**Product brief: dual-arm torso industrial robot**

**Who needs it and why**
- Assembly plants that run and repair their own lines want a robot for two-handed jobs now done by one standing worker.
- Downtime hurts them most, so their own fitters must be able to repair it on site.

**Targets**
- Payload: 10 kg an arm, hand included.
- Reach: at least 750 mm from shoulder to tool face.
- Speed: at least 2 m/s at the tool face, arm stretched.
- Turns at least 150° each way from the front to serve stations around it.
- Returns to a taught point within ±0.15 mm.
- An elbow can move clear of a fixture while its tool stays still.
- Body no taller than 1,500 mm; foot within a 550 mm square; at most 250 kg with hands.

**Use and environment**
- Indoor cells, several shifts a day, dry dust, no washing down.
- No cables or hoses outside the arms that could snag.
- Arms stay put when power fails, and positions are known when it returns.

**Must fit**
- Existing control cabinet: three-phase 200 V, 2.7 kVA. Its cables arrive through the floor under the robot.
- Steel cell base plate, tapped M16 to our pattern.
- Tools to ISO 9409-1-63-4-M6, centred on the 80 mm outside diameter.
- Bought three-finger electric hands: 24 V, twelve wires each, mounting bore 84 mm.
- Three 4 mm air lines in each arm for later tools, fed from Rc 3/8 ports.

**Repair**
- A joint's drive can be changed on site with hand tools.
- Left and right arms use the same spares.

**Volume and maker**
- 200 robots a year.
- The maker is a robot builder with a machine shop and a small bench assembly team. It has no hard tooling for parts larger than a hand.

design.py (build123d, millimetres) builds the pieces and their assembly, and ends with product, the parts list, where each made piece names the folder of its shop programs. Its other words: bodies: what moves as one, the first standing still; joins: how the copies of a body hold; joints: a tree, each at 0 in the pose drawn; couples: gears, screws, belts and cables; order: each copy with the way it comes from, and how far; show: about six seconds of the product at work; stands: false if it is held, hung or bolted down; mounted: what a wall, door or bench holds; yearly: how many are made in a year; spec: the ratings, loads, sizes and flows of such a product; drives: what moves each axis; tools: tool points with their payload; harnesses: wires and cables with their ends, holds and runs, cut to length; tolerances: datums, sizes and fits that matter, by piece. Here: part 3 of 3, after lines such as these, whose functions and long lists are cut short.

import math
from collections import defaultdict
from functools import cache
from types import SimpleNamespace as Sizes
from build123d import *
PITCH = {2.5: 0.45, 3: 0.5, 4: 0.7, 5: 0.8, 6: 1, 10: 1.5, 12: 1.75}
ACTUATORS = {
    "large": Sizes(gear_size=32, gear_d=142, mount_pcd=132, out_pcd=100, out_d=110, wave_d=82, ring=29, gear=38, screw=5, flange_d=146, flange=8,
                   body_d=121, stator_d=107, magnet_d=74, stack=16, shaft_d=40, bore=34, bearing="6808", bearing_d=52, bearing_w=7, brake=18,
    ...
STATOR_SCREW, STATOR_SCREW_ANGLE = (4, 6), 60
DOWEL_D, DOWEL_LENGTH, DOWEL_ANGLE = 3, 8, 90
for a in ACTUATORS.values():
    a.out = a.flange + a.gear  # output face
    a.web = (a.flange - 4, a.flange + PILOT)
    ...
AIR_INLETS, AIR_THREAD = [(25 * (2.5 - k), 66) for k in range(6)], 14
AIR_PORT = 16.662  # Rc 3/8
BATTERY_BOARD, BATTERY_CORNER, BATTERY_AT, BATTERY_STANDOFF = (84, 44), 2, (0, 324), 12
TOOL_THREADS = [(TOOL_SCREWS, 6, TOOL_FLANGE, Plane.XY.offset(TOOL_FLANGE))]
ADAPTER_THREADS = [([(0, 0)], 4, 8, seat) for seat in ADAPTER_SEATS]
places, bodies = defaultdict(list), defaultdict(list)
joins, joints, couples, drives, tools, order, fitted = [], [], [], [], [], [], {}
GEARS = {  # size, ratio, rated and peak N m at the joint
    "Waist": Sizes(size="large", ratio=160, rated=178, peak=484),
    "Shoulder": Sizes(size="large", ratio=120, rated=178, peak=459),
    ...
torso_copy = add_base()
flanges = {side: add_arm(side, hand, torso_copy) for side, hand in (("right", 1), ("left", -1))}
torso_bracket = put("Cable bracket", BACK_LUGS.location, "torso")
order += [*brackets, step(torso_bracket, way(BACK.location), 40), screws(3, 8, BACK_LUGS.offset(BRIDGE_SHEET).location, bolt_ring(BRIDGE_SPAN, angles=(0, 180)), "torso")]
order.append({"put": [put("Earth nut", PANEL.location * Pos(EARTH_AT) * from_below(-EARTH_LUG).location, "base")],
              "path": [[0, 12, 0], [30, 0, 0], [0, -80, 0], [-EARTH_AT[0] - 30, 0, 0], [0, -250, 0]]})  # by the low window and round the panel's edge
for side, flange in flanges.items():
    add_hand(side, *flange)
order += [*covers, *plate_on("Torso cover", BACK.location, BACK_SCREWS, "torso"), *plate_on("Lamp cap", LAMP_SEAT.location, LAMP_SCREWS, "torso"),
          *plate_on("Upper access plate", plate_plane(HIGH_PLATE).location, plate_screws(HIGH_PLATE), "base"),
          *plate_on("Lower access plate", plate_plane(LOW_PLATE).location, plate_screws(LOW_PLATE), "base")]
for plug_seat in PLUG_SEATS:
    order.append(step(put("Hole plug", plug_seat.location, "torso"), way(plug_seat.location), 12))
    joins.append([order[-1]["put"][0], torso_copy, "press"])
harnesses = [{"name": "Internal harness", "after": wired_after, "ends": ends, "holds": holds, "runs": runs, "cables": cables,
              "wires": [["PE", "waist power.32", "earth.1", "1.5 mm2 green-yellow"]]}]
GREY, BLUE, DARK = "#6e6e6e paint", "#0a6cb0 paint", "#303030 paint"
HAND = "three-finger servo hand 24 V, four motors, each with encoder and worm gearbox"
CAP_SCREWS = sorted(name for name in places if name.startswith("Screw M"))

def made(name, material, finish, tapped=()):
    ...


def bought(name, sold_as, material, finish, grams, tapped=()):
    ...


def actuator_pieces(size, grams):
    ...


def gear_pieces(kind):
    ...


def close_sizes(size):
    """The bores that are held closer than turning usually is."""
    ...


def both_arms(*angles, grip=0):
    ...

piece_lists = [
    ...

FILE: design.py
    made("Tool flange", "steel C45", "blackened steel", TOOL_THREADS), made("Hand adapter", "aluminium 6061-T6", "black anodised aluminium", ADAPTER_THREADS),
    actuator_pieces("large", dict(stator=680, magnets=55, brake=1150, lining=95, disc=8, outer=24, inner=10)),
    actuator_pieces("medium", dict(stator=280, magnets=32, brake=540, lining=48, disc=6, outer=18, inner=8)),
    actuator_pieces("small", dict(stator=150, magnets=18, brake=290, lining=28, disc=5, outer=5, inner=2)),
    *(gear_pieces(kind) for kind in GEARS),
    bought("Hand body", HAND, "aluminium 6061-T6", DARK, 800), bought("Hand palm", HAND, "aluminium 6061-T6", GREY, 80),
    *(bought(f"Finger {name}", HAND, "aluminium 6061-T6", GREY, grams) for name, grams in (("knuckle", 30), ("link", 55), ("tip", 30))),
    bought("Finger pad", HAND, "rubber", "#0a6cb0 plastic", 3),
    bought("Power socket", "heavy-duty panel socket, 42 crimp contacts, 250 V 10 A", "zinc", "zinc steel", 140),
    bought("Signal socket", "heavy-duty panel socket, 32 crimp contacts, 250 V 10 A", "zinc", "zinc steel", 70),
    bought("User socket", "panel socket LF10WBRB-12P, 12 contacts", "zinc", "nickel", 20),
    {"Air inlet": {"bought": "bulkhead union Rc 3/8 to 4 mm push-in, M14x1", "material": "brass C360", "finish": "nickel", "grams": 40,
                   "threads": [{"male": True, "d": AIR_THREAD, "pitch": 1, "from": [0, 0, 0], "to": [0, 0, -12]},
                               {"male": False, "d": AIR_PORT, "pitch": 1.337, "from": [0, 0, 15], "to": [0, 0, 4]}]},
     "Air fitting": {"bought": "push-in stud fitting M5 for 4 mm hose", "material": "brass C360", "finish": "nickel", "grams": 3,
                     "threads": [{"male": True, "d": 5, "pitch": PITCH[5], "from": [0, 0, 0], "to": [0, 0, -3.5]}]},
     "Lock nut": {"bought": "bulkhead lock nut M14x1", "material": "brass C360", "finish": "nickel", "grams": 3,
                  "threads": [{"male": False, "d": AIR_THREAD, "pitch": 1, "from": [0, 0, 4], "to": [0, 0, 0]}]}},
    bought("Hole plug", "rubber blanking plug for a 20 hole", "rubber NBR", "#6e6e6e plastic", 1),
    {name: {"bought": f"ISO4762 {name.split()[1].rstrip(',')}", "finish": "blackened steel"} for name in CAP_SCREWS},
    {"Plate screw, thread lock": {"bought": "ISO10642 M4x10", "finish": GREY}, "Hand screw, thread lock": {"bought": "ISO10642 M4x10", "finish": "blackened steel"},
     "Stator screw, thread lock": {"bought": "ISO4026 M{}x{}".format(*STATOR_SCREW)}, "Earth stud": {"bought": "STUD M5x15"}, "Earth nut": {"bought": "ISO7040 M5"},
     "Tool pin": {"bought": "ISO2338 6x16"}, "Standoff": {"bought": f"STANDOFF M3x{BATTERY_STANDOFF}"}},
    bought("Dowel", f"half-length grooved pin {DOWEL_D} x {DOWEL_LENGTH} to ISO 8745", "steel", "steel", 0.4),  # its ridges are drawn as an oversize
]

product = {
    "name": "Dual-arm torso industrial robot, 15 axes, 10 kg an arm",
    "yearly": 200,
    "pieces": {name: piece for pieces in piece_lists for name, piece in pieces.items()},
    "bodies": dict(bodies),
    "joins": joins,
    "joints": joints,
    "couples": couples,
    "drives": drives,
    "tools": tools,
    "harnesses": harnesses,
    "order": order,
    "show": [{"move": {"waist": 45, **both_arms(-50, -20, 25, 20, 40, 15, 60, grip=-1)}, "seconds": 1.5},
             {"move": both_arms(-50, -20, 25, 20, 40, 15, 60, grip=1), "seconds": 0.5},
             {"move": {"waist": -60, **both_arms(20, -40, -20, 40, -30, 15, -90, grip=1)}, "seconds": 2},
             {"move": both_arms(-20, -20, 10, 15, 20, -20, 100, grip=-1), "seconds": 1},
             {"move": {"waist": 0, **both_arms(0, 0, 0, 0, 0, 0, 0)}, "seconds": 1.5}],
    "tolerances": {name: {"features": features} for size in ACTUATORS for name, features in close_sizes(size).items()},
    "stands": False,
    "mounted": ["Foot-1"],
    "spec": {"grams": 222400, "volts": 200, "watts": 2700},
}
